We stage dance shows, parades and receptions, and we want full-size performance humanoid robots of our own that walk, dance and greet guests.
Our workshop will build them and keep them running.

1. Volume: 50 robots a year.
2. Size: adult height, 1.5 to 1.9 m. Standing with its arms down, it must be no more than 700 mm wide and 350 mm deep, to pass stage doors and lifts.
3. Mass: 65 kg at most, with battery.
4. Look: slim. Seen from the front, a calf is no wider than 120 mm, and no cable or cover screw shows.
5. Joints: our choreography files address 31 powered body joints: three at the waist, two at the neck, seven in each arm, six in each leg. Both hands have five fingers.
6. Movement: it stands on one leg, crouches on both, and raises a thigh at least 60° straight ahead for the parade step. Hips and knees reach 300° a second.
7. Payload: 3 kg in each hand, with the arm stretched out level.
8. Power: a 48 V battery that lasts 2.5 hours at a mean draw of 250 W. It charges in place, and comes out between shows with no cover off but its own.
9. Safety: a two-channel emergency stop that a handler reaches from behind. The robot must then sink down, not topple.
10. Handling: our gantry carries it by two DIN 580 M8 eye bolts, fitted with all covers on.
11. Surroundings: dry stages and streets, 10 to 30 °C.
12. Making: we are a small machine shop with nylon and resin printers. We can't make or store moulds, dies or casting patterns, and two fitters assemble each robot with hand tools.

**Design reasoning**

**What the legs must hold**

I settle on a height of 1,700 mm and budget 55 kg. The legs decide everything else, so I start with the poses.

On one leg, all but the standing leg, about 42 kg, hangs some 0.17 m beside that hip: 42 × 9.81 × 0.17 = 70 N m of hip roll, held for as long as the pose lasts. In a crouch with the shins 50° forward, the knees are 340 × sin 50° = 260 mm ahead of the ankles. With the weight over the ankles, half of it asks 27.5 × 9.81 × 0.26 = 70 N m of each knee. A raised leg of about 13 kg, centred 0.3 m from the hip, asks 38 N m of hip pitch.

One large motor, 2.2 N m rated at 2,500 rpm, covers all three with two gearings. At 25:1 and 90% efficiency it gives 50 N m and 600° a second, which suits hip pitch but not the 70 N m. At 40:1 it gives 79 N m and 375° a second, so roll and knee get that. Beyond 50:1, the 300° a second would be lost.

Hip yaw needs little torque, but its bearing carries pitch and roll together: √(160² + 200²) = 256 N m at peak. I put a medium motor behind the large output bearing, which bears 700 N m.

**Hips that leave room for cables**

With level pitch axes, the two 66 mm drives would stand tail to tail in the pelvis with 2 × (129 − 57 − 66) = 12 mm between them for plugs and leads. Tilted 35° down and outward, their tails are 56 mm apart at the centres. The price is in the parade step. A thigh on a canted axis swings outward, and 25° of inward roll brings it back straight ahead only up to 72°. Held level, it stands 12° out. The brief asks for 60°, so I accept that.

**Knee and ankle without motors in them**

A direct drive would fit the knee's width. But it is a 96 mm drum where the thigh's shell is 85 mm deep, and it puts 1.5 kg of motor and gears 185 mm lower in a leg that has to swing fast. I place it high in the thigh, with a 50 mm crank and a parallel steel link. The link's lever is 22.6 mm with the leg straight and 19.6 mm at 130°, so 200 N m pulls 200 / 0.0196 = 10.2 kN. Through the eye, 8 × 8 mm of steel remains beside the bore: 160 MPa.

At the ankle, standing on the front edge of the tread asks 55 × 9.81 × 0.175 = 94 N m. One medium drive gives 100 N m at peak but only 35 N m rated, too little for a held lean. Two drives side by side measure 152 mm, against 120 mm allowed for the calf. So I stack them in the shin, 80 mm apart, each with a 27 mm crank and a ball-ended rod to the heel of a clevis. Equal strokes of the rods pitch the foot and opposite strokes roll it, so both motors share either load. With its crank square to it, a rod carries 100 / 0.027 = 3.7 kN, and the controller must hold it to that where the crank stands aslant. With the toes 50° up, the foot's lever has shrunk from 34 to 24 mm, and two rods still give 2 × 3.7 × 24 = 178 N m. Past 40° toes up, only part of the roll is left.

The foot hangs on a cross of two pins in PTFE-lined bushes. The waist uses the same cross, cranks and rod ends above its yaw drive.

**Arms that carry 3 kg**

Stretched out level, the load sits 565 mm from the shoulder: 3 × 9.81 × 0.565 = 16.6 N m, and the arm adds about 11. Medium drives with 80:1 strain-wave gears give 34 N m rated. A planetary set in the same case would peak higher, but its backlash would show at the fingertips. The elbow sees about 13 N m against 22.

Wrist flexion takes 3.3 N m from the load and about 0.5 from the hand, against 4.5. Wrist deviation takes 2.1 N m, and the hand adds about 0.3: all of its 2.4 N m rating. A larger actuator would make the wrist bulkier, so that joint has no margin yet and stays open. Each of the four fingers has a self-locking worm gearmotor, and a link curls its tip; the thumb has two motors and no link.

**One drive, 23 times**

Twenty-three joints use one construction in three sizes: turned case, frameless motor, hollow steel shaft, bought reducer with its output bearing, driver board and cap, held by three tie screws. The other eight, at neck and wrists, are bought hollow actuators.

All three sizes have a cable tube with a 10 mm bore. A lead's plug measures 8.7 mm over its corners, so finished leads pass through every module. Four of the five chains of power, logic line and CAN run this way, with loops behind the knees and at the waist; the fifth ends at the waist's cranks.

**Making it without moulds**

Most of the skeleton is milled from 7075 aluminium. The deep pockets of thigh and shin have corner radii of 5.5 mm and more, for cutters that reach the bottom. Motor cases, end shields, pins and shafts are turned. The chest is one 4 mm sheet of 5052, laser-cut and bent round the battery and electronics. Four dowels tie it to the waist bulkhead and take 200 / (2 × 0.06) = 1.7 kN each.

Besides the treads, there are 56 different outer pieces. Moulding them would take as many tools, so they are printed: nylon, mostly with a 2.2 mm wall, filled and painted, and a visor of clear resin, polished and tinted. Most are front and back halves. The screws enter from behind, through the frame or lugs on the seam, into inserts in the front half. The shin's front fits the printer only leaning by 18°.

**Power and stopping**

The pack holds 48 × 14 = 672 Wh, or 2.7 hours at 250 W. It slides in from the back on two rails, onto a floating socket. A bar shuts it in and carries the hatch: two screws for each.

I fit no brakes. The stop button on the back trips a two-channel relay, the computer crouches the robot, and 3 s later two contactors in series open, each on a delayed contact of its own. A single one that welded shut would leave the drives live, so the reset works only when both have opened. They hang side by side under the top deck, with the precharge unit on top of it. The drivers stay alive on their own logic line and short the windings, which damps the last of the descent. Damping can't keep a robot balanced on its feet, so the computer takes it on down from the crouch, to rest on knees and forearms before the contactors open; the wrists are too weak to prop it. The relay's delay has to be set by tests of that.

**Assembly and service**

Modules are built and run in on the bench. Then come pelvis, hips, thighs and shins, with the leads threaded as each joint closes; then waist, chassis, head frame and arms. Joints are zeroed before the shells go on, legs first, and the foot plates come with the shoes. For a new driver board the cap comes off, and a puller lifts the encoder disc.

**Check against the brief**

1. 50 a year: no piece needs a mould, die or pattern; the machine hours are to be tested.
2. Size: met, 1,700 high, 610 wide and 298 mm deep from toe to stop button, against 1,900, 700 and 350.
3. Mass: 55 kg is an estimate, against 65; to be weighed.
4. Look: met; the calf is 106 mm wide, against 120, leads run inside or behind, and cover screws enter from behind or below or sit under other covers.
5. Joints: met, 31, and two five-fingered hands.
6. Movement: thigh met at 72°; speed met, the slowest at 375° a second; torque for one leg and crouch met at 55 kg, 70 N m against 79, provided the drives keep their rating in the heat of item 11. Above 62 kg, roll and knee need a higher gearing. Balance is to be tested.
7. Payload: met by calculation at shoulder, elbow and wrist flexion; to be tested at wrist deviation, which has nothing to spare. If the weighed hand adds more than 0.3 N m there, that joint needs the 4.5 N m actuator and a longer cuff, as the wrist's two axes must then stand about 4 mm further apart.
8. Power: missed with a worn pack. A new one lasts 2.7 hours on paper, which is to be tested, but 7.5% of margin won't cover ageing: worn to the usual 80%, it lasts 672 × 0.8 / 250 = 2.15 hours. To last 2.5 hours even then, the pack must hold 625 / 0.8 = 781 Wh, or 16.3 Ah. With the same cells that makes it 20 mm deeper and 0.6 kg heavier, and the hatch leaves it less than 10 mm, so denser cells or more room have to be worked out. Charging and exchange met: a socket on the back, and four screws to the pack.
9. Stop: reach met; two channels met, from the button through the relay to two contactors in series, which the reset checks; the descent is to be tested, above all from one leg. If the computer has hung, the contactors open on a standing robot and it topples: a second controller that can take it down has to be worked out.
10. Gantry: met with upright slings; two M8 posts open through the upper back cover, 270 N each, against the 1.4 kN of a DIN 580 M8.
11. Surroundings: heat inside the shells at 30 °C is to be tested. The leg shells and the upper back have slots. Street dust can enter there, so that and walking on paving need trials too. At 10 °C the lithium pack can still be charged.
12. Making: met for tooling; assembly by two fitters is to be tried on the first robot.

One limit stays with the controller: each joint's full range holds with its neighbours at zero. It fences off the corners where covers would meet, by a table of barred poses against which every choreography file is checked before it runs. No file holds the moves that balance the robot or take it down after a stop, so the computer keeps to the same table as it works them out. The table doesn't exist yet; it has to be drawn up from the model before release.

The model still has the 672 Wh pack.

design.py (build123d, millimetres) builds the pieces and their assembly, and ends with product, the parts list, where each made piece names the folder of its shop programs. Part 1 of 5:

FILE: design.py
"""Full-size performance humanoid: 31 body axes, two five-fingered hands, shells over a machined skeleton.

The robot faces -y; its left side is +x. Limbs are drawn for the left side and mirrored for the right.
"""
import functools
import math
from bisect import bisect
from collections import defaultdict, namedtuple
from contextlib import contextmanager
from itertools import accumulate

from build123d import *


# ---------------------------------------------------------------- axes
HEIGHT = 1700
LEG_X, HIP_Z, HIP_TILT = 129, 857, 35          # the hip pitch axis points out and down
HIP_REACH, HIP_ROLL_Y = 57, 34                 # output faces of pitch and roll from the hip centre
THIGH_SEAM_Z, KNEE_Z, ANKLE_Z = 772, 450, 110
LEG_Y = 10                                     # knee and ankle lie behind the hip
KNEE_DRIVE_X, KNEE_DRIVE_Z = 6, 635
KNEE_CRANK, KNEE_CRANK_ANGLE = 50, -60         # crank and shin lever are alike and parallel
ANKLE_DRIVES = ((29, 326), (25, 246))          # y of the output face, height
CRANK = 27                                     # ankle and waist cranks
STUD_X, WAIST_STUD_X, STUD_Y = 20.5, 24, 34    # rod ends from the middle of a cross
LONG_ROD, SHORT_ROD, WAIST_ROD = 222, 142, 93  # ball to ball
WAIST_YAW_Z, WAIST_Z = 1003, 1040
WAIST_DRIVE = (46, 20, 1128)
SHOULDER_SEAM_X, SHOULDER_X, SHOULDER_Z, ARM_SPREAD = 165, 216, 1351, 6
SHOULDER_ROLL_Y = 32
ARM_YAW, ELBOW, TWIST, WRIST, WRIST_2 = -135, -244, -415, -453, -494   # down the arm from the shoulder
ELBOW_X, ELBOW_Y = -32.5, -8                   # the elbow's output face and axis
WRIST_Y, WRIST_2_X = -17, -18                  # output faces of the wrist actuators
NECK_Z, HEAD_Z = 1402, 1530
KNUCKLE_X, KNUCKLES = 8, ((-31.5, -584), (-10.5, -587), (10.5, -585), (31.5, -581))   # index to little finger: y, z
PHALANX, FINGER_CURL, TIP_CURL, HAND_BOARD_Z = 45, 10, 15, -526
THUMB_ROOT, THUMB_OUT, THUMB_FORWARD, THUMB_BASE = (-27, -22, -541), 32, 10, 21

# ---------------------------------------------------------------- drive modules and actuators
# z = 0 is the output face; a module is screwed on by its shoulder, round its neck. race, gears: where output bearing and reducer end
Module = namedtuple("Module", "name d length neck shoulder mount_circle mount_screw out out_circle out_screw pilot race gears stator rotor hub stack tie_circle tie flange annulus")
LARGE = Module("Large", 96, 66, 72, 9, 85, 5, 58, 44, 6, 26, 18, 30, 82, 65, 48, 15, 88.5, 40, 96, 74)
MEDIUM = Module("Medium", 76, 60, 56, 8, 67, 4, 47, 35, 5, 22, 16, 26, 62, 48, 36, 13, 68.5, 40, 76, 54)
SMALL = Module("Small", 62, 58, 46, 7, 54, 3, 38, 27, 4, 16, 15, 28, 48, 34, 26, 9, 54.5, 35, 62, 44)
# Hip and waist yaw carry their neighbours' pitch and roll as a tilting moment of up to 260 N m: the medium motor behind the large output bearing, which bears 700
YAW = MEDIUM._replace(neck=72, shoulder=9, mount_circle=85, mount_screw=5, out=58, flange=96)
OUTPUT_RING, SPIGOT, DOWEL, GRIP, LEAD, FIT, BOND, PRESS = 10, 2, 3, 3, 0.4, 0.03, 0.04, 0.02
JOURNAL, NOSE, SHAFT_BORE, SEAT, SEAT_WIDTH, TUBE, TUBE_WALL = 15, 14, 11.6, 24, 5, 11, 0.5    # rotor bearings are 6802
SEAT_PLAY, TIGHT, K5, SLIDE = 0.02, 0.04, 0.005, 0.02      # K5: what a journal's radius is over size; SLIDE: what a pin is under size
SEAT_RADIUS = (SEAT + SEAT_PLAY) / 2
CAP, CAP_FLOOR, BOARD, BOARD_ROOM, SHIELD, BOARD_HOLE, LEAD_HOLE = 3.9, 1.2, 1.6, 3.2, 5, 13.5, 5
SOCKET_Y, PLUG_X, SOCKET_PINS, SOCKET_PIN, SOCKET_TOP = -17.8, 5.2, 1.9, 1.4, 1.2      # a plug in and a plug out, side by side
DISC, DISC_THICK, DISC_GAP, DISC_TRACK = 29, 1, 1.3, 11.2       # encoder discs: the face stands 0.4 over its sensor
TUBE_BUSH, TUBE_END, TRANSISTOR, PAD, PAD_SQUEEZE = 13, 0.1, 1, 7, 0.3
BRIDGES = {"Small": (15, 68), "Medium": (18.5, 64), "Large": (28, 50)}       # radius of a driver's three half bridges and the angle between them
Servo = namedtuple("Servo", "d length out out_circle rear_circle screw pilot bore plate grip")
NECK_SERVO, FLEX_SERVO, WRIST_SERVO = Servo(44, 40, 30, 22, 34, 3, 12, 7, 5, 5), Servo(40, 32, 26, 19, 30, 2.5, 9, 5, 4, 2.5), Servo(32, 32, 22, 16, 24, 2.5, 9, 5, 4, 2.5)
CLEAR = {2: 2.4, 2.5: 2.9, 3: 3.4, 4: 4.5, 5: 5.5, 6: 6.6}
SUNK = {2.5: 5.2, 3: 6, 4: 7.5, 5: 9, 6: 10.5}

# ---------------------------------------------------------------- skeleton
PLATE, RIM = 9, 1                              # plates on outputs; what a ring stands out round its module
HIP_FOOT, SHOULDER_FOOT, YAW_PLATE, FOREARM_PLATE, FOREARM_NECK = 8.5, 11, 12, 6.5, 8
HIP_EAR, WAIST_EAR, EAR = (24, 52), (15, 51), 6.5
HIP_UPRIGHT, HIP_FILLET, ARM_PLATE, ARM_SPINE = 16, 4.5, 8, 11.5
PELVIS_DEPTH = 59
KNEE_FORK, KNEE_CHEEK, KNEE_BRIDGE, KNEE_SHAFT, KNEE_BUSH, KNEE_FLANGE = 29, 8.5, 514, 20, 23, 1.5
LINK_X, LINK, LINK_PIN, LINK_BUSH, LINK_THREAD, PILOT = 19.5, 8, 16, 18, 10, 3
CROSS_FORK, LUG_Y, CROSS_CHEEK, PITCH_PIN, PITCH_BUSH, ROLL_PIN, ROLL_BUSH, LUG = 24.5, 20, 6, 12, 14, 8, 10, 8
CROSS_X, CROSS_Y = CROSS_FORK - 1.05, LUG_Y - 1.05       # the block runs between the bushes' flanges
BALL, BALL_SEAT, BALL_TOP, ROD_END, ROD, ROD_THREAD, NUT_ROOM = 18, 8.5, 7.2, 30, 8, 17, 7
BALL_PIN, BALL_THREAD, BALL_COLLAR, CRANK_PLATE, BALL_BOSS = 10, 8, 16, 12, 9.5
SHIN_FRONT = -8
TREAD, FOOT_PLATE_Z, FOOT_PLATE, SOLE_TOP = 3, 11, 7, 22
CLEVIS_SCREWS, SHOE_POSTS = (-28, 0, 30), ((-32, -120), (32, -120), (-27, 44), (27, 44))
SHEET, CHASSIS_X, CHASSIS_Y, SHELF_Z, DECK, DECK_Y = 4, 100, -65, 1178, 10, 50
BULKHEAD_SCREWS, DECK_SCREWS = ((-3, 1121), (-3, 1138), (-3, 1155)), ((-42, NECK_Z - 5), (42, NECK_Z - 5))
CHASSIS_DOWEL, CHASSIS_DOWELS = 6, ((-3, 1108), (-3, 1168))       # they take the waist's 200 N m, 1.7 kN each
PACK_X, PACK_Y, PACK_HIGH, RAIL_LIP, RAIL_REACH, BAR = 90, (-48, 72), 78, 4, 8, 6       # the battery slides in two rails, behind a bar
PACK_Z = SHELF_Z + RAIL_LIP + PACK_HIGH / 2
RAIL_SCREWS, BAR_SCREW_X, DOCK_X = [(y, PACK_Z + z) for y in (-44, 44) for z in (-28, 28)], 95.2, -55
LIFTING_POSTS, LIFTING_POST, LIFTING_TOP = [(-80, 62), (80, 62)], 20, 1431       # they take the gantry's eye bolts DIN 580 M8, outside the covers
CUP_CIRCLE, CUP_FLANGE, CUP = 96, 6, 84
COMPUTER_AT, POWER_AT, SPEAKER_AT, FUSE_AT = (-42, 1328), (54, 1320), (0, 1145), (-64, 1273)        # x, z on the chassis' front wall
COMPUTER_HOLES, POWER_HOLES, SPEAKER_HOLES, POWER_BOARD = (43, 33), (32, 45), (24, 24), (74, 100)
CONTACTOR_AT, CONTACTOR_2_AT, PRECHARGE_AT, CONVERTER_AT, INERTIAL_AT = (50, 22), (3, 33), (55, 0), (-50, 22), (-48, -28)     # x, y on the deck
GUARD_UNITS = (30, 1288)                        # y, z of safety relay and brake chopper on the chassis' side walls
UNIT_HOLES, BUTTONS = 15, ((0, 1352), (48, 1352), (-48, 1352))
HEAD_PLATE, HEAD_PLATE_Z, CAMERA_Z, CAMERA_CABLE_Z = -20, 1571, 1605, 1627
CAMERA_POST = 29                               # brings the lenses close behind the visor
WAIST_STOPS, HIP_STOPS, ARM_STOPS = (42.5, -36, 216), (42.5, -16, 196), (27, -150, 150)     # radius and angles of screws whose heads stop a yaw joint 4 degrees past its range

# ---------------------------------------------------------------- skins
# Rows: height, inner and outer x, front and back y, fullness (front, back)
WALL, GAP, SCORE, LAND = 2.2, 0.6, 0.6, 1       # LAND: the least that a rim is thick
HEAD = [(1500, -50, 50, -80, 48, 2.6, -6), (1520, -59, 59, -89, 58, 2.5, -6), (1560, -74, 74, -98, 82, 2.4, -4), (1595, -80, 80, -100, 94, 2.3, -2),
        (HEIGHT, -81, 81, -100, 96, 2.2, 0)]
HEAD_CROWN = (84, 1)
NECK = [(1432, -99, 99, -64, 70, 2.0, 4), (1440, -82, 82, -56, 64, 2.1, 4), (1450, -68, 68, -49, 58, 2.2, 3), (1462, -58, 58, -44, 52, 2.4, 2),
        (1480, -49, 49, -41, 46, 2.5, 1), (1502, -45, 45, -41, 43, 2.4, 0), (1522, -44, 44, -41, 42, 2.2, 0), (1540, -41, 41, -39, 39, 2.1, 0)]
TORSO = [(1008, -84, 84, -99, 80, 2.6, -6), (1026, -92, 92, -104, 86, 2.7, -6), (1042, -110, 110, -106, 90, 2.9, -6), (1062, -125, 125, -107, 93, 3.1, -6),
         (1095, -132, 132, -108, 95, 3.2, -6), (1180, -138, 138, -110, 97, 3.2, -6), (1245, -144, 144, -112, 99, 3.1, -6), (1300, -149, 149, -112, 100, 3.0, -6),
         (1355, -146, 146, -106, 98, 3.0, -4), (1392, -139, 139, -94, 91, 2.9, -2), (1414, -124, 124, -81, 83, 2.6, 1), (1432, -100, 100, -65, 71, 2.1, 4)]
YOKE_ROOT, YOKE_TIP = (96, 62, 85), (SHOULDER_SEAM_X - GAP, 52, 62)    # x, half depth, half height
CHEST = [(0, 1034, 0), (62, 1036, 120), (126, 1067, 45), (141, 1180, 100), (143, 1290, 300), (128, 1404, 26), (66, 1413, 14), (40, 1383, 14), (0, 1383, 0)]
CHEST_SIDE = [(-84, 1030), (-75, 1062, 15), (-58, 1076, 5), (-58, 1282, 60), (-67, 1320, 100), (-67, 1360, 100), (-60, 1390, 30), (-60, 1420)]       # y, z: where the plate ends on the trunk's sides
TORSO_HEM = [(0, 1012, 0), (60, 1012, 90), (100, 1031, 0)]
WAIST_OPENING = (1000, -91.7, 91.7, -90, 73, (2.7, 2.7), -6)       # squares the hem from inside
PELVIS = [(846, -66, 66, -56, 56, 4, 0), (858, -84, 84, -66, 66, 4, 0), (880, -108, 108, -72, 72, 3.8, 0), (905, -128, 128, -76, 76, 3.4, 0),
          (932, -124, 124, -74, 74, 3.0, 0), (955, -101, 101, -70, 70, 2.7, 0), (972, -84, 84, -67, 67, 2.4, 0), (982, -70, 70, -66, 66, 2.1, 0),
          (996, -66, 66, -66, 66, 2, 0), (1014, -66, 66, -66, 66, 2, 0), (1026, -64, 64, -64, 64, 2, 0)]
# The leg's rows count x from the leg's axis
HIP_DOME = [(THIGH_SEAM_Z + GAP, -78, 61, -72, 72, 2.6, 0), (784, -77, 60, -72, 72, 2.7, 0), (802, -69.5, 60, -71, 71, 2.8, 0), (822, -59.5, 59, -70, 70, 3.0, 0),
            (845, -58, 58, -69, 69, 3.1, 0), (915, -58, 57, -68, 68, 3.1, 0)]
HIP_CROWN = (58, 0.33)
THIGH = [(420, -44, 43, -34, 38, (3, 5), 9), (436, -47, 46, -40, 40, (3, 5), 9), (455, -51, 48, -45, 40, (3, 5), 8), (485, -54, 50, -49, 38, (3, 4.5), 4),
         (525, -58, 52, -56, 42, (2.9, 3.6), 0), (565, -62.5, 55, -63, 53, (3, 3.4), 0), (605, -67, 57, -70, 66, (3.3, 3.5), 0), (645, -70, 59, -74, 73, 3.3, 0),
         (705, -75, 61, -76, 75, 2.8, 0), (745, -77, 62, -74, 74, 2.7, 0), (THIGH_SEAM_Z - GAP, -78, 61, -72, 72, 2.6, 0)]
SHIN = [(74, -43, 43, -32, 58, 3.4, 10), (100, -39, 39, -30, 58, 3.4, 10), (135, -38, 38, -30, 58, 3.3, 10), (180, -40, 40, -38, 60, 3.2, 10),
        (220, -43.5, 43.5, -50, 68, (3.3, 3.6), 8), (255, -47, 47, -55, 71, (3.3, 3.6), 7), (300, -50, 50, -57, 74, 3.1, 7), (350, -53, 53, -57, 72, 2.8, 7),
        (395, -53, 53, -56, 62, 2.7, 6), (425, -51, 51, -55, 56, 2.8, 5), (455, -48, 48, -54, 50, 3.4, 4), (484, -46, 46, -48, 46, 3.8, 4)]
# The shoe's rows run from heel to toe: -y, inner and outer x, bottom and top, fullness, height of the widest line
SHOE = [(-82, -40, 40, 3, 92, (5, 2.8), 20), (-30, -46, 47, 3, 112, (5, 3.0), 20), (10, -49, 53, 3, 124, (5, 2.3), 20), (50, -52, 58, 3, 112, (5, 1.9), 20),
        (76, -53, 61, 3, 89, (5, 2.1), 20), (104, -52, 64, 3, 72, (5, 2.4), 20), (180, -49, 64, 3, 61, (5, 2.6), 20)]
SHOE_HEEL, SHOE_TOE = (36, 0.3), (50, 0.3)
# The arm's rows count from the shoulder centre, along the arm
UPPER_ARM = [(-210, -38, 37, -37, 38, 2.8, 0), (-200, -42, 39, -38, 40, 2.8, 0), (-180, -45, 41, -42, 43, 2.7, 0), (-150, -48, 44, -47, 47, 2.6, 0),
             (-95, -51, 47, -52, 52, 2.6, 0), (-50, -49, 48, -53, 53, 2.8, 0), (-20, -48, 47, -53, 53, 3.0, 0), (45, -48, 45, -52, 52, 3.1, 0)]
ARM_CROWN = (46, 0.3)
FOREARM = [(-394, -36, 35, -35, 35, 2.1, 0), (-365, -40, 38, -38, 38, 2.3, 0), (-334, -43, 40, -39, 40, (2.9, 2.6), 0), (-314, -44, 41, -34, 40, (3.6, 2.8), 0),
           (-299, -45, 41, -23.5, 39, (5, 3), 0), (-286, -45, 41, -18, 38, (6, 3.3), 0), (-272, -45, 41, -23, 36, (6, 3.6), -1), (-257, -45, 41, -34, 34, (5, 3.8), -3),
           (-244, -44, 40, -41, 32, (4.5, 4), -5), (-226, -43, 38, -43, 29, 4, -6), (-212, -39, 34, -40, 26, 4, -6)]
CUFF = [(-508, -27, 27, -26, 26, 3, 0), (-496, -31, 31, -30, 30, 3, 0), (-478, -33, 33, -33, 33, 3, 0), (-458, -33, 33, -34, 34, 3.2, 0), (-428, -31, 31, -33, 33, 3.2, 0)]
PALM = [(-588, -6, 22, -43, 43, 4.5, 0), (-572, -9, 28, -45, 45, 4.2, 0), (-555, -11, 30, -45, 44, 3.8, 0), (-535, -17, 29, -40, 39, 3.2, 0),
        (-515, -17, 26, -30, 30, 3.4, 0), (-503, -16, 22.5, -22, 22, 4.5, 0), (-493, -15, 20, -17, 17, 4.5, 0)]

# Screw posts of the shells: x, z, and the y at which the front and the back post end
POST, SLIM_POST, INSERT, SPLIT, COVER_SCREW, SHRINK = 11, 9, 5, 0.2, 16, 0.5
SEAM, VISOR_SEAM = 6, -44
HEAD_POSTS = [(s * x, z, HEAD_PLATE - 5, HEAD_PLATE) for s in (-1, 1) for x, z in ((24, 1642), (13, 1578))]
NECK_POSTS, NECK_LEGS = [(x, 1437.3, -2, -2) for x in (-30, 30)], [(x, NECK_Z - 5) for x in (-30, 30)]
YOKE_POSTS = [(s * x, z, *y) for s in (-1, 1) for x, z, *y in ((52, NECK_Z - 5, None, DECK_Y), (134, 1413, SEAM, SEAM), (142, 1294, SEAM, SEAM))]
FLANK_POSTS = [(s * x, z, *y) for s in (-1, 1) for x, z, *y in ((84, 1108, None, 19), (36, 1082, None, 19), (139, 1262, SEAM, SEAM), (124, 1085, SEAM, SEAM))]
CHEST_POSTS, HATCH_POSTS = [(s * x, z) for s in (-1, 1) for x, z in ((75, 1198), (86, 1378))], [(x, PACK_Z, None, PACK_Y[1] + BAR) for x in (-55, 55)]
PELVIS_POSTS = [(s * x, z, *y) for s in (-1, 1) for x, z, *y in ((40, 900, None, PELVIS_DEPTH), (60, 1004, SEAM, SEAM), (20, 852.5, SEAM, SEAM))]
DOME_POSTS = [(x, 795, HIP_ROLL_Y, HIP_ROLL_Y + HIP_UPRIGHT) for x in (11.5, 24)] + [(-70, 781, SEAM, SEAM)]
THIGH_POSTS = [(-12, 692, -58, -50), (-12, 565, -46, -38), (55, 745, SEAM, SEAM), (-70, 745, SEAM, SEAM), (46, 535, SEAM, SEAM), (-53, 535, SEAM, SEAM)]
SHIN_POSTS = [(0, 185, 17, 26), (-33, 358, 21, 28), (33, 358, 21, 28)]
ARM_POSTS = [(x, -58, SHOULDER_ROLL_Y, SHOULDER_ROLL_Y + ARM_SPINE) for x in (-11.5, 11.5)] + [(38.5, -150, SEAM, SEAM)]
FOREARM_POSTS = [(-16, -320, -2, 2), (-16, -352, -2, 2), (34, -335, SEAM, SEAM)]
CUFF_POSTS = [(-27, -476, 4, 8), (27, -476, SEAM, SEAM)]
PALM_POSTS = [(7, -520, 4, 8), (7, -533, 4, 8)]
YOKE_SEAM, HATCH = 1278, (102, 1176, 1266)
YOKE_TOP, NECK_OPENING = NECK[0][0] - 0.4, (94, 61, 3)       # half width, half depth and y of the opening under the neck
PELVIS_FACET = ((-76, 906), (-63.5, 852))       # y, z: the flat between the hips
HIP_FACE = 56                                   # beyond this radius the pelvis falls away from the hip, so that the thigh can come inward
HIP_COLLAR, THROAT = 24, ((31, 1436), (33, 1500))       # seams round the hip housings; creases down the neck: x, z
THIGH_VENTS, SHIN_VENTS, DOME_VENTS = range(664, 745, 10), range(262, 315, 10), range(838, 880, 10)


# ================================================================ drawing aids
ADD, CUT, KEEP = Mode.ADD, Mode.SUBTRACT, Mode.INTERSECT
UP = Plane((0, 0, 0), x_dir=(0, 0, 1), z_dir=(0, 1, 0))          # rows run up
FORWARD = Plane((0, 0, 0), x_dir=(0, -1, 0), z_dir=(0, 0, 1))    # rows run toward the toes
FAR = 2000


def sin(degrees):
    return math.sin(math.radians(degrees))


def cos(degrees):
    return math.cos(math.radians(degrees))


def polar(radius, angle, centre=(0, 0)):
    return centre[0] + radius * cos(angle), centre[1] + radius * sin(angle)


def pattern(diameter, count=6, first=0):
    return [polar(diameter / 2, first + k * 360 / count) for k in range(count)]


def corners(x, y):
    return [(x, y), (-x, y), (-x, -y), (x, -y)]


def both(half):
    """A whole outline from its +x half, given from bottom to top."""
    half = [p for p in half if p[0] > 0]
    return half + [(-p[0], *p[1:]) for p in half[::-1]]


def outline(points):
    """A sketch from corners (u, v) or (u, v, radius)."""
    path = []
    for k, p in enumerate(points):
        here, radius = Vector(*p[:2]), p[2] if len(p) > 2 else 0
        back, on = ((Vector(*points[j % len(points)][:2]) - here).normalized() for j in (k - 1, k + 1))
        half = back.get_angle(on) / 2
        reach = radius * cos(half) / sin(half)
        path.append((here + back * reach, here + (back + on).normalized() * (radius / sin(half) - radius), here + on * reach) if radius else (here,))
    return sketch_along(path)


def belt(circles):
    """A sketch drawn taut round circles (u, v, radius), given anticlockwise."""
    def normal(a, b):
        return math.degrees(math.atan2(b[1] - a[1], b[0] - a[0]) - math.acos((a[2] - b[2]) / math.dist(a[:2], b[:2])))
    path = []
    for k, c in enumerate(circles):
        start, end = normal(circles[k - 1], c), normal(c, circles[(k + 1) % len(circles)])
        path.append([Vector(*polar(c[2], start + f * ((end - start) % 360), c)) for f in ((0, 0.5, 1) if c[2] else (0,))])
    return sketch_along(path)


def sketch_along(path):
    edges = []
    for k, part in enumerate(path):
        if len(part) == 3:
            edges.append(Edge.make_three_point_arc(*part))
        if (part[-1] - (following := path[(k + 1) % len(path)][0])).length > 1e-6:
            edges.append(Edge.make_line(part[-1], following))
    return Face(Wire(edges))


def box(u0, u1, v0, v1, radius=0):
    return outline([(u0, v0, radius), (u1, v0, radius), (u1, v1, radius), (u0, v1, radius)])


def disc(diameter, centre=(0, 0)):
    return Face(Wire.make_circle(diameter / 2, Plane((*centre, 0))))


def laid_on(axis, level):
    """The sketch plane square to an axis: (u, v) is (y, z) on X, (x, z) on Y and (x, y) on Z."""
    return {"X": Plane.YZ.offset(level), "Y": Plane.XZ.offset(-level), "Z": Plane.XY.offset(level)}[axis]


def slab(axis, start, end, sketch, mode=ADD, at=Location()):
    """Extrudes a sketch along an axis, from start to end."""
    way = Plane(at).from_local_coords(Vector(*(a == axis for a in "XYZ"))) - at.position
    extrude(at * (laid_on(axis, start) * sketch), end - start, dir=way, mode=mode)


def holes(axis, start, end, diameter, spots=((0, 0),), at=Location(), mode=CUT):
    """Round holes along an axis; with mode=ADD, bosses."""
    plane = laid_on(axis, max(start, end) if axis == "Y" else min(start, end))
    with Locations(*(at * plane.location * Pos(*spot) for spot in spots)):
        Cylinder(diameter / 2, abs(end - start), align=(Align.CENTER, Align.CENTER, Align.MIN), mode=mode)


def turned(profile, mode=ADD, at=Location()):
    """Revolves corners (radius, z) about Z."""
    revolve(at * (Plane.XZ * outline(profile)), Axis(at.position, Plane(at).z_dir), mode=mode)


def facing(origin, z, y):
    """A place whose z and y axes point as given."""
    return Plane(origin, x_dir=Vector(y).cross(Vector(z)), z_dir=z).location


def mirrored(part):
    with BuildPart() as other:
        add(part.mirror(Plane.YZ))
    return other.part


def section(x, y0, y1, z0, z1, n, mid):
    """The outline across a row: y0 to y1 wide at mid, z0 to z1 deep. n: 2 an ellipse, 3 full, 6 nearly square."""
    y, half, edges = (y0 + y1) / 2, (y1 - y0) / 2, []
    for high, power in zip((z0 - mid, z1 - mid), n):
        turns = [k * math.pi / 200 for k in range(201)]
        rise = [abs(math.sin(t)) ** (2 / power) if 0 < k < 200 else 0 for k, t in enumerate(turns)]
        fine = [(y + half * math.copysign(abs(math.cos(t)) ** (2 / power), math.cos(t)), mid + high * r) for t, r in zip(turns, rise)]
        run = [0, *accumulate(math.dist(a, b) for a, b in zip(fine, fine[1:]))]
        spots = [(bisect(run, s := run[-1] * k / 12) - 1, s) for k in range(1, 12)]
        fine = [Vector(x, *p) for p in fine]
        points = [fine[0], *(fine[i] + (fine[i + 1] - fine[i]) * ((s - run[i]) / (run[i + 1] - run[i])) for i, s in spots), fine[-1]]
        ways = [Vector(0, 0, way * math.copysign(run[-1] / 12, high)) for way in (1, -1)]
        edges.append(Edge.make_spline(points, ways, parameters=list(range(13)), scale=False))
    return Wire(edges)


def rounded(row, depth, power):
    """Rows that close an end over depth: power 1 gives a dome, a small power a barrel."""
    x, y0, y1, z0, z1, n0, n1, mid = row
    y = (y0 + y1) / 2
    return [(x + depth * (1 - math.sqrt(1 - f * f)), y + (y0 - y) * f, y + (y1 - y) * f, mid + (z0 - mid) * f ** power, mid + (z1 - mid) * f ** power, n0, n1, mid)
            for f in (0.12, 0.2, 0.3, 0.4, 0.5, 0.6, 0.7, 0.8, 0.87, 0.93, 0.97, 0.99, 1)]


def even(rows, count=32):
    """Rows at even steps, on curves that pass through the given ones and never overshoot them."""
    steps = [math.hypot(b[0] - a[0], max(abs(v - u) for u, v in zip(a[1:5], b[1:5]))) for a, b in zip(rows, rows[1:])]
    rates = [[(v - u) / h for u, v in zip(a, b)] for a, b, h in zip(rows, rows[1:], steps)]
    slopes = [rates[0], *([2 * p * q / (p + q) if p * q > 0 else 0 for p, q in zip(a, b)] for a, b in zip(rates, rates[1:])), rates[-1]]
    out = []
    for i in range(count):
        s, k = i * sum(steps) / (count - 1), 0
        while k < len(steps) - 1 and s > steps[k]:
            s, k = s - steps[k], k + 1
        t, h = s / steps[k], steps[k]
        out.append([(1 + 2 * t) * (1 - t) ** 2 * a + t * (1 - t) ** 2 * h * p + t * t * (3 - 2 * t) * b + t * t * (t - 1) * h * q
                    for a, b, p, q in zip(rows[k], rows[k + 1], slopes[k], slopes[k + 1])])
    return out


def body(rows, wall=0.0, start=None, end=None, at=UP):
    """A smooth solid through rows. start, end: (depth, power) rounds that end, None leaves it square and open. With wall: the room inside."""
    rows = [(*r[:5], *(r[5] if isinstance(r[5], tuple) else (r[5], r[5])), r[6]) for r in rows]
    near = [(rows[max(k - 1, 0)], rows[min(k + 1, len(rows) - 1)]) for k in range(len(rows))]
    rows = [(r[0], *(r[i] + wall * math.hypot(1, (b[i] - a[i]) / (b[0] - a[0])) * (1 if i % 2 else -1) for i in range(1, 5)), *r[5:]) for r, (a, b) in zip(rows, near)]
    for way, how in ((1, start), (-1, end)):
        first, *rest = rows[::way]
        first = (first[0] + way * (wall if how else -wall / 4), *first[1:])
        rows = ((rounded(first, way * (how[0] - wall), how[1]) if how else [first]) + rest)[::way]
    return Solid.make_loft([at * section(*r[:5], r[5:7], r[7]) for r in even(rows)])


# ================================================================ bought parts
# Units have the outline and the mounting holes of their class, not of one catalogue's type
CAP_HEAD, BUTTON_HEAD = {2: 3.8, 2.5: 4.5, 3: 5.5, 4: 7, 5: 8.5, 6: 10}, {2.5: (4.7, 1.5), 3: (5.7, 1.65), 6: (10.5, 3.3)}


def hexagon(flats):
    return outline(pattern(flats / cos(30)))


def make_cap_screw(d, length):
    with BuildPart() as screw:
        turned([(0, d), (CAP_HEAD[d] / 2, d), (CAP_HEAD[d] / 2, 0), (d / 2, 0), (d / 2, -length), (0, -length)])
        slab("Z", d / 2, d, hexagon(0.8 * d), CUT)
    return screw.part


def make_button_screw(d, length):
    across, high = BUTTON_HEAD[d]
    with BuildPart() as screw:
        turned([(0, high), (0.42 * d, high), (0.45 * across, 0.4 * high), (across / 2, 0), (d / 2, 0), (d / 2, -length), (0, -length)])
        slab("Z", high / 3, high, hexagon(0.66 * d), CUT)
    return screw.part


def make_ring(bore, outside, start, end):
    with BuildPart() as ring:
        turned([(bore / 2, start), (outside / 2, start), (outside / 2, end), (bore / 2, end)])
    return ring.part


def make_outer_ring(bore, outside, width):
    """A ball bearing's outer ring with balls and seals."""
    inside = bore + 0.34 * (outside - bore)
    with BuildPart() as ring:
        turned([(inside / 2, 0.3), (0.44 * outside, 0.3), (0.44 * outside, 0), (outside / 2, 0), (outside / 2, width), (0.44 * outside, width),
                (0.44 * outside, width - 0.3), (inside / 2, width - 0.3)])
    return ring.part


def make_inner_ring(bore, outside, width):
    return make_ring(bore, bore + 0.34 * (outside - bore) - 0.1, 0, width)


def make_dowel(d, length):
    with BuildPart() as pin:
        Cylinder(d / 2, length, align=(Align.CENTER, Align.CENTER, Align.MIN))
        chamfer(pin.edges().filter_by(GeomType.CIRCLE), d / 10)
    return pin.part


def make_e_clip():
    with BuildPart() as clip:
        add(make_ring(9, 18.5, 0, 1.1))
        slab("Z", 0, 1.1, box(-4.5, 4.5, -12, 0), CUT)
    return clip.part


def make_clinch_nut():
    with BuildPart() as nut:
        turned([(2.5, -0.9), (3.2, -0.9), (3.2, 0), (4.35, 0), (4.35, 2), (2.5, 2)])
    return nut.part


def make_panel_nut():
    with BuildPart() as nut:
        slab("Z", 0, 3, hexagon(19))
        holes("Z", 0, 3, 16)
    return nut.part


def make_flanged_bush(bore, outside, length, flange, thick=1):
    """Its flange bears on z = 0; the far end has a lead-in."""
    r, seat = (bore + BOND) / 2, (outside + TIGHT) / 2
    with BuildPart() as bush:
        turned([(r + 0.3, -thick), (flange / 2, -thick), (flange / 2, 0), (seat, 0), (seat, length - LEAD), (seat - LEAD, length), (r + 0.3, length), (r, length - 0.3), (r, 0.3 - thick)])
    return bush.part


def make_set_screw(d, length):
    with BuildPart() as screw:
        turned([(0, 0), (d / 2, 0), (d / 2, d / 8 - length), (3 * d / 8, -length), (0, -length)])
        slab("Z", -d / 2, 0, hexagon(d / 2), CUT)
    return screw.part


def make_thin_nut():
    with BuildPart() as nut:
        slab("Z", 0, 3.2, hexagon(10))
        holes("Z", 0, 3.2, 6)
    return nut.part


def make_rod_end():
    """The eye's axis is z, the shank points along +y."""
    with BuildPart() as end:
        holes("Z", -3, 3, BALL + 7, mode=ADD)
        turned([(0, 11), (2.9, 11), (5, 16), (5, ROD_END), (3, ROD_END), (3, ROD_END - 12), (0, ROD_END - 12)], at=Rot(-90, 0, 0))
        with Locations(Rot(0, 0, 180)):
            Sphere(BALL / 2 + 0.05, mode=CUT)
    return end.part


def make_rod_end_ball():
    with BuildPart() as ball:
        Sphere(BALL / 2)
        slab("Z", -BALL_SEAT, BALL_TOP, disc(20), KEEP)
        turned([(0, BALL_TOP), (6.1, BALL_TOP), (6.1, 1.5 - BALL_SEAT), (BALL_COLLAR / 2, 1 - BALL_SEAT), (BALL_COLLAR / 2, -BALL_SEAT), (0, -BALL_SEAT)])
        holes("Z", -BALL_SEAT, BALL_TOP, BALL_PIN)
    return ball.part


def make_servo_case(v):
    with BuildPart() as case:
        turned([(v.out / 2 + 0.05, -1), (v.d / 2 - 0.5, -1), (v.d / 2, -1.5), (v.d / 2, -v.length), (v.pilot / 2 - FIT / 2, -v.length),
                (v.pilot / 2 - FIT / 2, -v.length - 1), (v.pilot / 2 - 0.5, -v.length - 1.5), (v.bore / 2, -v.length - 1.5), (v.bore / 2, -9.1), (v.out / 2 + 0.05, -9.1)])
        holes("Z", -v.length, 7 - v.length, v.screw, pattern(v.rear_circle, 4, 45))
    return case.part


def make_servo_output(v):
    with BuildPart() as output:
        turned([(v.bore / 2, 1.5), (v.pilot / 2 - 0.5, 1.5), (v.pilot / 2 - FIT / 2, 1), (v.pilot / 2 - FIT / 2, 0), (v.out / 2, 0), (v.out / 2, -9), (v.bore / 2, -9)])
        holes("Z", -7, 0, v.screw, pattern(v.out_circle, 4, 45))
    return output.part


LINK_RADIUS, LINK_ANGLE, LINK_STUD, MOTOR_HALF, FINGER_SCREWS = 6, 40, 2, 5, (13, 21)
FINGER_OUTPUT, FINGER_HEX, THUMB_OUTPUT, THUMB_HEX, GLUE_GAP = 8, 5, 6, 4, 0.2
PALM_STUD = polar(LINK_RADIUS, -LINK_ANGLE - FINGER_CURL)       # x, z from the knuckle
TIP_STUD = polar(LINK_RADIUS, 180 + LINK_ANGLE + TIP_CURL)      # x, z from the tip's joint


def make_finger_motor():
    """A worm gearmotor with its hollow output along y, at the origin."""
    with BuildPart() as motor:
        slab("Y", -MOTOR_HALF, MOTOR_HALF, box(-6, 6, 0, 25))
        holes("Y", -MOTOR_HALF, MOTOR_HALF, 16, mode=ADD)
        slab("Z", 25, 41, disc(12) & box(-7, 7, -MOTOR_HALF, MOTOR_HALF))
        holes("Y", MOTOR_HALF, MOTOR_HALF + 1.5, LINK_STUD, [PALM_STUD], mode=ADD)
        holes("Y", -MOTOR_HALF, MOTOR_HALF, FINGER_OUTPUT + 0.1)
        holes("X", 1, 6, 2, [(0, z) for z in FINGER_SCREWS])
    return motor.part


def make_thumb_motor():
    with BuildPart() as motor:
        slab("Y", -MOTOR_HALF, MOTOR_HALF, belt([(0, 0, 5), (5, 14, 0), (-5, 14, 0)]))
        holes("Z", 14, 26, 9.6, mode=ADD)
        holes("Y", -MOTOR_HALF, MOTOR_HALF, THUMB_OUTPUT + 0.1)
    return motor.part


def make_motor_output(d, flats):
    with BuildPart() as output:
        holes("Y", -MOTOR_HALF - 0.1, MOTOR_HALF + 0.1, d, mode=ADD)
        slab("Y", -6, 6, hexagon(flats + 0.03), CUT)
    return output.part


def make_unit(x, y, high, spots, radius=3):
    """A boxed unit standing on z = 0, with M3 holes in its base."""
    with BuildPart() as unit:
        slab("Z", 0, high, box(-x / 2, x / 2, -y / 2, y / 2, radius))
        if spots:
            holes("Z", 0, 8, 3, spots)
    return unit.part


UNIT_SPOTS = [(-UNIT_HOLES, 0), (UNIT_HOLES, 0)]


def make_computer():
    with BuildPart() as computer:
        add(make_unit(98, 78, 32, corners(*COMPUTER_HOLES)))
        for x in range(-40, 41, 8):
            slab("Z", 22, 32, box(x - 2, x + 2, -40, 40), CUT)
        turned([(8, 32), (8, 22), (24, 22), (24, 32)], CUT)      # fan
    return computer.part


def make_loudspeaker():
    with BuildPart() as speaker:
        add(make_unit(58, 58, 22, corners(*SPEAKER_HOLES), 5))
        turned([(0, 16), (8, 14), (25, 22), (0, 22)], CUT)
    return speaker.part


def make_camera():
    with BuildPart() as camera:
        add(make_unit(90, 25, 25, UNIT_SPOTS, 12))
        holes("Z", 25, 28, 12, [(-30, 0), (30, 0)], mode=ADD)
    return camera.part


def make_battery():
    low, high = PACK_Z - PACK_HIGH / 2, PACK_Z + PACK_HIGH / 2
    with BuildPart() as battery:
        slab("X", -PACK_X, PACK_X, box(*PACK_Y, low, high, 6.5))
        slab("Y", PACK_Y[0], PACK_Y[0] + 9, box(DOCK_X - 16.3, DOCK_X + 16.3, PACK_Z - 7.3, PACK_Z + 7.3, 3), CUT)       # plug
        for s in (-1, 1):       # grips
            slab("Y", PACK_Y[1] - 14, PACK_Y[1], box(s * 42 - 30, s * 42 + 30, PACK_Z - 18, PACK_Z + 18, 8), CUT)
    return battery.part


def make_battery_dock():
    """The battery's plug finds its floating nose as the pack slides home."""
    high = PACK_Y[0] - CHASSIS_Y - 0.5
    with BuildPart() as dock:
        add(make_unit(44, 24, high, UNIT_SPOTS))
        extrude(laid_on("Z", high) * box(-16, 16, -7, 7, 3), 8, taper=5)
    return dock.part


def make_button(head, high):
    """A 16 mm panel button: its face bears on z = 0."""
    with BuildPart() as button:
        turned([(0, high), (head / 2, high, high / 3), (head / 2, high / 2), (9, high / 2 - 0.5), (9, 0), (8, 0), (8, -14), (7, -14), (7, -26), (0, -26)])
    return button.part


# ================================================================ drive modules
# Rear to front: cap, driver board, end shield, motor case, reducer with its crossed-roller bearing. Three tie screws hold the stack.
def ties(m):
    return pattern(m.tie_circle, 3, 90)


def motor_span(m):
    """Front and rear end of the windings, front and rear end of the lamination stack."""
    front, rear = -m.gears - 3, 13.3 - m.length
    return front, rear, (front + rear + m.stack) / 2, (front + rear - m.stack) / 2


def lead_spots(m):
    """The motor's three leads and its thermistor's go straight back from the end turns, outside the rotor, each to its half bridge."""
    return [polar((m.stator + m.rotor) / 4, 90 + k * BRIDGES[m.name][1]) for k in (1, 0, -1)]


def make_bearing_outer(m):
    with BuildPart() as ring:
        turned([(m.out / 2 + 0.05, -1), (m.neck / 2 - 0.6, -1), (m.neck / 2 - FIT / 2, -1.6), (m.neck / 2 - FIT / 2, -m.shoulder), (m.flange / 2, -m.shoulder), (m.flange / 2, -m.race),
                (m.neck / 2 - 1, -m.race), (m.neck / 2 - 1, 0.5 - OUTPUT_RING), (m.out / 2 + 0.05, 0.5 - OUTPUT_RING), (m.out / 2 + 0.05, -8), (m.out / 2 + 2.05, -6), (m.out / 2 + 0.05, -4)])
        holes("Z", -m.race, -m.shoulder, m.mount_screw, pattern(m.mount_circle))
    return ring.part


def make_bearing_inner(m):
    with BuildPart() as ring:
        turned([(m.pilot / 2 + 0.5, 0), (m.out / 2, 0), (m.out / 2, -4), (m.out / 2 + 2, -6), (m.out / 2, -8), (m.out / 2, -OUTPUT_RING), (TUBE / 2 + BOND / 2, -OUTPUT_RING),
                (TUBE / 2 + BOND / 2, -6), (TUBE / 2 - TUBE_WALL, -6), (7, -SPIGOT - 0.5), (m.pilot / 2, -SPIGOT - 0.5), (m.pilot / 2, -0.5)])
        holes("Z", -9, 0, m.out_screw, pattern(m.out_circle))
        holes("Z", 0, 2.5, DOWEL, [(0, m.out_circle / 2)], mode=ADD)
    return ring.part


def make_ring_gear(m):
    with BuildPart() as ring:
        turned([(m.annulus / 2, -m.race), (m.d / 2, -m.race), (m.d / 2, -m.gears), (m.stator / 2 + 0.4, -m.gears), (m.stator / 2, 0.4 - m.gears),
                (m.stator / 2, 2 - m.gears), (m.annulus / 2, 2 - m.gears)])
        holes("Z", -m.gears, 9 - m.gears, 3, ties(m))
    return ring.part


def make_flexspline(m):
    r = m.annulus / 2 - 0.2
    with BuildPart() as cup:
        turned([(6, -OUTPUT_RING), (r, -OUTPUT_RING), (r, 4 - m.gears), (r - 0.8, 4 - m.gears), (r - 0.8, -OUTPUT_RING - 0.8), (12, -OUTPUT_RING - 0.8), (12, -OUTPUT_RING - 3), (6, -OUTPUT_RING - 3)])
    return cup.part


def make_wave_generator(m):
    r = m.annulus / 2 - 1.1
    with BuildPart() as cam:
        turned([(NOSE / 2, 4 - m.gears), (r, 4 - m.gears), (r, 11 - m.gears), (r - 6, 11 - m.gears), (r - 6, 7 - m.gears), (10, 7 - m.gears), (10, 11 - m.gears), (NOSE / 2, 11 - m.gears)])
    return cam.part


def make_planet_carrier(m):
    sun, ring = 9.2, m.annulus / 2 - 0.2
    with BuildPart() as carrier:
        turned([(6, -OUTPUT_RING), (m.out / 2 + 2, -OUTPUT_RING), (m.out / 2 + 2, 11.5 - m.gears), (6, 11.5 - m.gears)])
        holes("Z", 4 - m.gears, 11 - m.gears, ring - sun, pattern(ring + sun, 3, 90), mode=ADD)
        holes("Z", 11 - m.gears, 11.5 - m.gears, 6, pattern(ring + sun, 3, 90), mode=ADD)
    return carrier.part


def make_sun_gear(m):
    return make_ring(NOSE, 18, 4 - m.gears, 11 - m.gears)


def make_stator(m):
    front, rear, top, bottom = motor_span(m)
    inside, outside = m.rotor / 2 + 0.4, m.stator / 2 - BOND / 2
    with BuildPart() as stator:
        turned([(inside, top), (inside + 1, top), (inside + 1.5, front), (outside - 2, front), (outside - 1.5, top), (outside, top),
                (outside, bottom), (outside - 1.5, bottom), (outside - 2, rear), (inside + 1.5, rear), (inside + 1, bottom), (inside, bottom)])
    return stator.part


def make_rotor(m):
    return make_ring(m.hub + BOND, m.rotor, motor_span(m)[3], motor_span(m)[2])


def make_driver_socket():
    """Its back stands on the board, on z = 0."""
    with BuildPart() as socket:
        slab("Z", -CAP - SOCKET_TOP, 0, box(-PLUG_X - 4.3, PLUG_X + 4.3, -2.8, 2.8, 1.5))
        for x in (-PLUG_X, PLUG_X):
            slab("Z", -CAP - SOCKET_TOP, -1, plug_outline(x, 0.02), CUT)
    return socket.part


def plug_outline(x=0, play=0):
    wide, deep = 3.5 + play, 2.1 + play
    return outline([(x - wide, -deep), (x + wide, -deep), (x + wide, deep - 1), (x + wide - 1, deep), (x - wide, deep)])


def make_driver_plug():
    """It measures 8.7 over its corners, so that a finished lead goes through the cable tubes."""
    with BuildPart() as plug:
        slab("Z", 0, 4, plug_outline())
        slab("Z", -2, 0, box(-4, 4, -2.5, 2.5, 1))
    return plug.part


def make_encoder_disc(bore, hub, way):
    """Two magnetised tracks on a steel disc; they face z = 0 and the hub points along way."""
    with BuildPart() as coded:
        add(make_ring(bore, DISC, *sorted((0, way * DISC_THICK))))
        add(make_ring(bore, *hub))
    return coded.part


def make_tube_bush():
    """Carries the cable tube's rear end in the cap; its lip keeps the cores off the tube's edge. The bore allows for what the press fit closes it."""
    r, seat, lip, top = (TUBE + 2 * FIT + 2 * TIGHT) / 2, (TUBE_BUSH + 2 * TIGHT) / 2, TUBE / 2 - TUBE_WALL, CAP_FLOOR + 0.2
    with BuildPart() as bush:
        turned([(lip, -0.5), (lip + 0.5, -1), (seat + 1, -1), (seat + 1, 0), (seat, 0), (seat, top - 0.2), (seat - 0.2, top), (r + 0.2, top), (r, top - 0.2), (r, -TUBE_END - 0.1),
                (lip, -TUBE_END - 0.1)])
    return bush.part


def thermal_pad(m):
    """Squeezed between the transistors and the cap."""
    radius, apart = BRIDGES[m.name]
    ends = apart + math.degrees(7 / radius)
    with BuildPart() as pad:
        slab("Z", 0, CAP - CAP_FLOOR - TRANSISTOR + PAD_SQUEEZE, arc_band((0, 0), radius + PAD / 2, 90 - ends, 90 + ends, PAD))
    return pad.part


def motor_case(m):
    front, rear, wall, step = -m.gears, CAP + BOARD + SHIELD - m.length, -m.gears - 2.5, motor_span(m)[2]
    pilot = m.stator / 2 - FIT / 2
    with BuildPart() as case:
        turned([(10.6, front + 3.5), (14.5, front + 3.5), (14.5, front + 1.5), (pilot - 0.4, front + 1.5), (pilot, front + 1.1), (pilot, front), (m.d / 2, front), (m.d / 2, rear),
                (m.stator / 2 + 0.5, rear), (m.stator / 2, rear + 0.5), (m.stator / 2, step), (m.stator / 2 - 1, step), (m.stator / 2 - 1, wall),
                (SEAT_RADIUS + 0.4, wall), (SEAT_RADIUS, wall + 0.4), (SEAT_RADIUS, wall + SEAT_WIDTH), (10.6, wall + SEAT_WIDTH)])
        holes("Z", rear, front, CLEAR[3], ties(m))
    return case.part


def end_shield(m):
    rear = CAP + BOARD - m.length
    face, floor, pilot, room = rear + SHIELD, rear + BOARD_ROOM, m.stator / 2 - FIT / 2, m.tie_circle / 2 - 2.8
    top = floor + 0.9 + SEAT_WIDTH
    with BuildPart() as shield:
        turned([(SEAT_RADIUS + 0.4, top), (14.5, top), (14.5, face + 1.5), (pilot - 0.4, face + 1.5), (pilot, face + 1.1), (pilot, face), (m.d / 2, face), (m.d / 2, rear),
                (room, rear), (room, floor), (10.6, floor), (10.6, floor + 0.8), (SEAT_RADIUS, floor + 0.8), (SEAT_RADIUS, top - 0.4)])
        holes("Z", rear, face, CLEAR[3], ties(m))
        holes("Z", floor, top, LEAD_HOLE, lead_spots(m))
    return shield.part


def rotor_shaft(m):
    top, bottom = motor_span(m)[2:]
    nose, journal, hub = NOSE / 2 + TIGHT / 2, JOURNAL / 2 + K5, m.hub / 2
    tip, front, back, tail = 11 - m.gears, -m.gears - 2.5, 14.6 - m.length, 6.3 - m.length
    with BuildPart() as shaft:
        turned([(SHAFT_BORE / 2, tip), (nose - 0.4, tip), (nose, tip - 0.4), (nose, tip - 7), (journal - 0.2, tip - 7), (journal, tip - 7.2), (journal, front), (8.8, front),
                (8.8, top + 1), (hub + 1, top + 1), (hub + 1, top), (hub, top), (hub, bottom + 0.5), (hub - 0.5, bottom), (8.8, bottom), (8.8, back), (journal, back),
                (journal, tail + 0.4), (journal - 0.4, tail), (SHAFT_BORE / 2, tail)])
        if m is not SMALL:
            holes("Z", bottom, top + 1, m.hub / 2 - 14, pattern(m.hub / 2 + 9.5))
    return shaft.part


def module_cap(m):
    rear, step, hole = -m.length, m.tie_circle / 2 - 3.1, TUBE_BUSH / 2
    with BuildPart() as cap:
        turned([(hole, rear), (step, rear), (step, rear + 1.7), (m.d / 2, rear + 1.7), (m.d / 2, rear + CAP), (step - 1.2, rear + CAP), (step - 1.2, rear + CAP_FLOOR), (hole, rear + CAP_FLOOR)])
        holes("Z", rear, rear + CAP, CLEAR[3], ties(m))
        slab("Z", rear, rear + CAP_FLOOR, box(-PLUG_X - 4.8, PLUG_X + 4.8, SOCKET_Y - 3.2, SOCKET_Y + 3.2, 2.2), CUT)
    return cap.part


def driver_board(m):
    """The power stage stands on z > 0, toward the cap; gate drivers and capacitors lie toward the motor."""
    with BuildPart() as board:
        holes("Z", 0, BOARD, m.d, mode=ADD)
        holes("Z", 0, BOARD, BOARD_HOLE)
        holes("Z", 0, BOARD, 3.2, ties(m))
        holes("Z", 0, BOARD, SOCKET_PIN, [(x + u, SOCKET_Y - 1.2) for x in (-PLUG_X, PLUG_X) for u in (-SOCKET_PINS, SOCKET_PINS)])
    return board.part


def cable_tube(m):
    return make_ring(TUBE - 2 * TUBE_WALL, TUBE, -TUBE_END - m.length, -6)


def make_large_motor_case():
    return motor_case(LARGE)


def make_large_end_shield():
    return end_shield(LARGE)


def make_large_rotor_shaft():
    return rotor_shaft(LARGE)


def make_large_module_cap():
    return module_cap(LARGE)

def make_large_driver_board():
    return driver_board(LARGE)


def make_large_thermal_pad():
    return thermal_pad(LARGE)


def make_large_cable_tube():
    return cable_tube(LARGE)


def make_medium_motor_case():
    return motor_case(MEDIUM)


def make_medium_end_shield():
    return end_shield(MEDIUM)


def make_medium_rotor_shaft():
    return rotor_shaft(MEDIUM)


def make_medium_module_cap():
    return module_cap(MEDIUM)


def make_medium_driver_board():
    return driver_board(MEDIUM)


def make_medium_thermal_pad():
    return thermal_pad(MEDIUM)


def make_medium_cable_tube():
    return cable_tube(MEDIUM)


def make_small_motor_case():
    return motor_case(SMALL)


def make_small_end_shield():
    return end_shield(SMALL)


def make_small_rotor_shaft():
    return rotor_shaft(SMALL)


def make_small_module_cap():
    return module_cap(SMALL)


def make_small_driver_board():
    return driver_board(SMALL)


def make_small_cable_tube():
    return cable_tube(SMALL)


# ================================================================ skeleton
def bore(diameter, start, end, at=Location()):
    """A fitted bore along z, with a lead-in at its start."""
    turned([(0, start), (diameter / 2 + LEAD, start), (diameter / 2, start + LEAD), (diameter / 2, end), (0, end)], CUT, at)


def output_seat(m, thick, at=Location(), grip=GRIP, slot=0):
    """What a plate on z = 0 to thick needs to sit on a module's output: spigot, screw holes, dowel hole, and a cable way of length slot toward -y."""
    r = (m.pilot - FIT) / 2
    turned([(0, -SPIGOT), (r - LEAD, -SPIGOT), (r, LEAD - SPIGOT), (r, 0), (0, 0)], at=at)
    holes("Z", 0, thick, CLEAR[m.out_screw], pattern(m.out_circle), at)
    if grip < thick:
        holes("Z", grip, thick, SUNK[m.out_screw], pattern(m.out_circle), at)
    holes("Z", 0, thick, DOWEL + 0.1, [(0, m.out_circle / 2)], at)
    holes("Z", -SPIGOT, thick, m.pilot - 5 if m is SMALL else 16, at=at)
    if slot:
        wide = 2 if m is SMALL else 3.2
        slab("Z", 1, thick, box(-wide, wide, -slot, 0, wide), CUT, at)


def module_seat(m, at=Location()):
    """The pilot bore and sunk screw holes of the ring round a module's neck."""
    bore(m.neck, -m.shoulder, -1, at)
    holes("Z", -m.shoulder, -1, CLEAR[m.mount_screw], pattern(m.mount_circle), at)
    holes("Z", GRIP - m.shoulder, -1, SUNK[m.mount_screw], pattern(m.mount_circle), at)


def stop_spots(stops):
    return [polar(stops[0], angle) for angle in stops[1:]]


def stop_holes(m, stops, at=Location()):
    holes("Z", -m.shoulder, -1, m.out_screw, stop_spots(stops), at)


def servo_seat(v, circle, at, thick=0):
    """Pilot bore and screw holes in a plate on z = 0 upward, for either face of a bought actuator."""
    thick = thick or v.plate
    bore(v.pilot, 0, thick, at)
    holes("Z", 0, thick, CLEAR[v.screw], pattern(circle, 4, 45), at)
    if v.grip < thick:
        holes("Z", v.grip, thick, SUNK[v.screw], pattern(circle, 4, 45), at)


def rear_of(v, at):
    return at * Pos(0, 0, -v.length) * Rot(0, 180, 0)


def pin_seat(diameter, screw, depth, at):
    """For a fitted pin that enters at z = 0: its shank bears in the bore, and its thread only holds it."""
    bore(diameter, 0, PILOT, at)
    holes("Z", PILOT, depth, screw, at=at)


def through_bore(diameter, half, at):
    """A fitted bore along z, with a lead-in at both ends."""
    r = diameter / 2
    turned([(0, -half), (r + LEAD, -half), (r, LEAD - half), (r, half - LEAD), (r + LEAD, half), (0, half)], CUT, at)


X, Y, Z = Vector(1, 0, 0), Vector(0, 1, 0), Vector(0, 0, 1)
# Places of the modules: in the leg's, the arm's or the robot's coordinates
LEG, ARM = Pos(LEG_X, 0, 0), Pos(SHOULDER_X, 0, SHOULDER_Z) * Rot(0, -ARM_SPREAD, 0)
HIP_AXIS = Vector(cos(HIP_TILT), 0, -sin(HIP_TILT))
HIP_PITCH = facing(Vector(LEG_X, 0, HIP_Z) - HIP_AXIS * HIP_REACH, HIP_AXIS, Y)
HIP_ROLL, HIP_YAW = facing((0, HIP_ROLL_Y, HIP_Z), Y, Z), Pos(0, 0, THIGH_SEAM_Z)
KNEE_DRIVE = facing((KNEE_DRIVE_X, 0, KNEE_DRIVE_Z), X, Y)
KNEE_LEVER = polar(KNEE_CRANK, KNEE_CRANK_ANGLE, (LEG_Y, KNEE_Z))
ANKLE_PLACES = [facing((0, y, z), Y, -Z) for y, z in ANKLE_DRIVES]
WAIST_YAW, WAIST_PLACE = Pos(0, 0, WAIST_YAW_Z), facing(WAIST_DRIVE, Y, -Z)
SHOULDER_PITCH, SHOULDER_REACH = facing((SHOULDER_SEAM_X, 0, SHOULDER_Z), X, Y), SHOULDER_X - SHOULDER_SEAM_X
SHOULDER_ROLL, ARM_DRIVE = facing((0, SHOULDER_ROLL_Y, 0), Y, Z), facing((0, 0, ARM_YAW), -Z, Y)
ELBOW_DRIVE, TWIST_DRIVE = facing((ELBOW_X, ELBOW_Y, ELBOW), -X, Z), facing((0, 0, TWIST), -Z, Y)
WRIST_DRIVE, WRIST_2_DRIVE = facing((0, WRIST_Y, WRIST), -Y, Z), facing((WRIST_2_X, 0, WRIST_2), -X, Z)
NECK_YAW, NECK_PITCH = Pos(0, 0, NECK_Z + NECK_SERVO.length), facing((NECK_SERVO.length / 2, 0, HEAD_Z), X, Z)


def roll_place(reach, out):
    """The roll module on the bracket of a pitch module."""
    return facing((0, out, reach), Y, Z)


def hood_screws(m, foot):
    return [(s * (m.d / 2 - 6), foot + 5.5) for s in (-1, 1)]


def pitch_bracket(m, reach, out, foot, thick):
    """An angle on a pitch output whose ring carries the roll module."""
    r, near, far = m.d / 2 + RIM, out - m.shoulder, out - 1
    with BuildPart() as bracket:
        slab("Z", 0, foot, belt([(0, 0, m.out / 2 + 1), (r, near, 0), (r, far, 0), (-r, far, 0), (-r, near, 0)]))
        slab("Y", near, far, belt([(-r, 0, 0), (r, 0, 0), (0, reach, r)]))
        output_seat(m, foot, slot=m.out / 2 + 6)
        module_seat(m, roll_place(reach, out))
        holes("Y", near, far, CLEAR[3], hood_screws(m, foot))
        holes("Y", near + thick, far, SUNK[3], hood_screws(m, foot))
    return bracket.part


def make_hip_bracket():
    return pitch_bracket(LARGE, HIP_REACH, HIP_ROLL_Y, HIP_FOOT, 4)


def make_shoulder_bracket():
    return pitch_bracket(MEDIUM, SHOULDER_REACH, SHOULDER_ROLL_Y, SHOULDER_FOOT, 4)


def eared_ring(m, ear, stops=()):
    x, y = ear
    r = m.flange / 2 + RIM
    with BuildPart() as ring:
        slab("Z", -m.shoulder, -1, belt([(x, y, EAR), (-x, y, EAR), (0, 0, r), (-x, -y, EAR), (x, -y, EAR), (0, 0, r)]))
        module_seat(m)
        holes("Z", -m.shoulder, -1, CLEAR[5], corners(x, y))
        if stops:
            stop_holes(m, stops)
        else:
            holes("Z", GRIP - m.shoulder, -1, SUNK[5], corners(x, y))
    return ring.part


def make_hip_mount():
    return eared_ring(LARGE, HIP_EAR)


def make_waist_mount():
    return eared_ring(YAW, WAIST_EAR, WAIST_STOPS)


def make_pelvis_block():
    top = WAIST_YAW_Z - YAW.shoulder
    low, high = ((HIP_PITCH * Pos(u, 0, -LARGE.shoulder)).position for u in (45, -32))
    other = Pos(-HIP_PITCH.position.X, 0, HIP_PITCH.position.Z) * Rot(0, -90 - HIP_TILT, 0)
    with BuildPart() as block:
        slab("Y", -PELVIS_DEPTH, PELVIS_DEPTH, outline(both([(low.X, low.Z), (high.X, high.Z, 3), (25, 962, 12), (25, top)])))
        for s in (-1, 1):
            slab("Y", s * 57, s * PELVIS_DEPTH, box(-100, 100, 945, top), CUT)
        for at in (HIP_PITCH, other):
            holes("Z", -LARGE.length - 2, 0, LARGE.d + 0.4, at=at)
            holes("Z", -LARGE.shoulder - 14, 0, 5, corners(*HIP_EAR), at)
        holes("Z", 936, top, YAW.d + 0.4)
        holes("Z", WAIST_YAW_Z - YAW.race - 0.5, top, YAW.flange + 0.4)
        holes("Z", top - 14, top, 5, corners(*WAIST_EAR))
        slab("Y", -PELVIS_DEPTH, PELVIS_DEPTH, outline([(0, 872, 11), (50, 944, 11), (-50, 944, 11)]), CUT)       # room for plugs and cables
        holes("Y", PELVIS_DEPTH - 16, PELVIS_DEPTH, 3, [p[:2] for p in PELVIS_POSTS if p[2] is None])
    return block.part


def make_hip_yaw_bracket():
    """The upright bears the hip's 160 N m of pitch at 90 MPa."""
    near, far, half, top = HIP_ROLL_Y, HIP_ROLL_Y + HIP_UPRIGHT, 31, THIGH_SEAM_Z + YAW_PLATE
    with BuildPart() as bracket:
        slab("Y", near, far, belt([(0, HIP_Z, 30), (-half, top, 0), (-half, THIGH_SEAM_Z, 0), (half, THIGH_SEAM_Z, 0), (half, top, 0)]))
        slab("X", -half, half, outline([(near + 1, top - 1), (near + 1, top + 8), (near, top + 8), (near, top, HIP_FILLET), (near - 8, top), (near - 8, top - 1)]))
        slab("Z", THIGH_SEAM_Z, top, belt([(0, 0, half), (half, far, 0), (-half, far, 0)]))
        output_seat(LARGE, HIP_UPRIGHT, HIP_ROLL, slot=45)
        output_seat(YAW, YAW_PLATE, HIP_YAW)
        slab("Y", near - HIP_FILLET - 1, far, box(-5, 5, top + 5, 822, 4.5), CUT)      # cable window
        holes("Y", near, far, CLEAR[3], [(s * x, z) for x, z, *_ in DOME_POSTS[:2] for s in (-1, 1)])       # for the left leg and the right
    return bracket.part


KNEE_CAP_Y, KNEE_CAP_TAB, KNEE_CAP_SCREWS = -35, 6, [(-13, KNEE_BRIDGE + 5), (13, KNEE_BRIDGE + 5)]
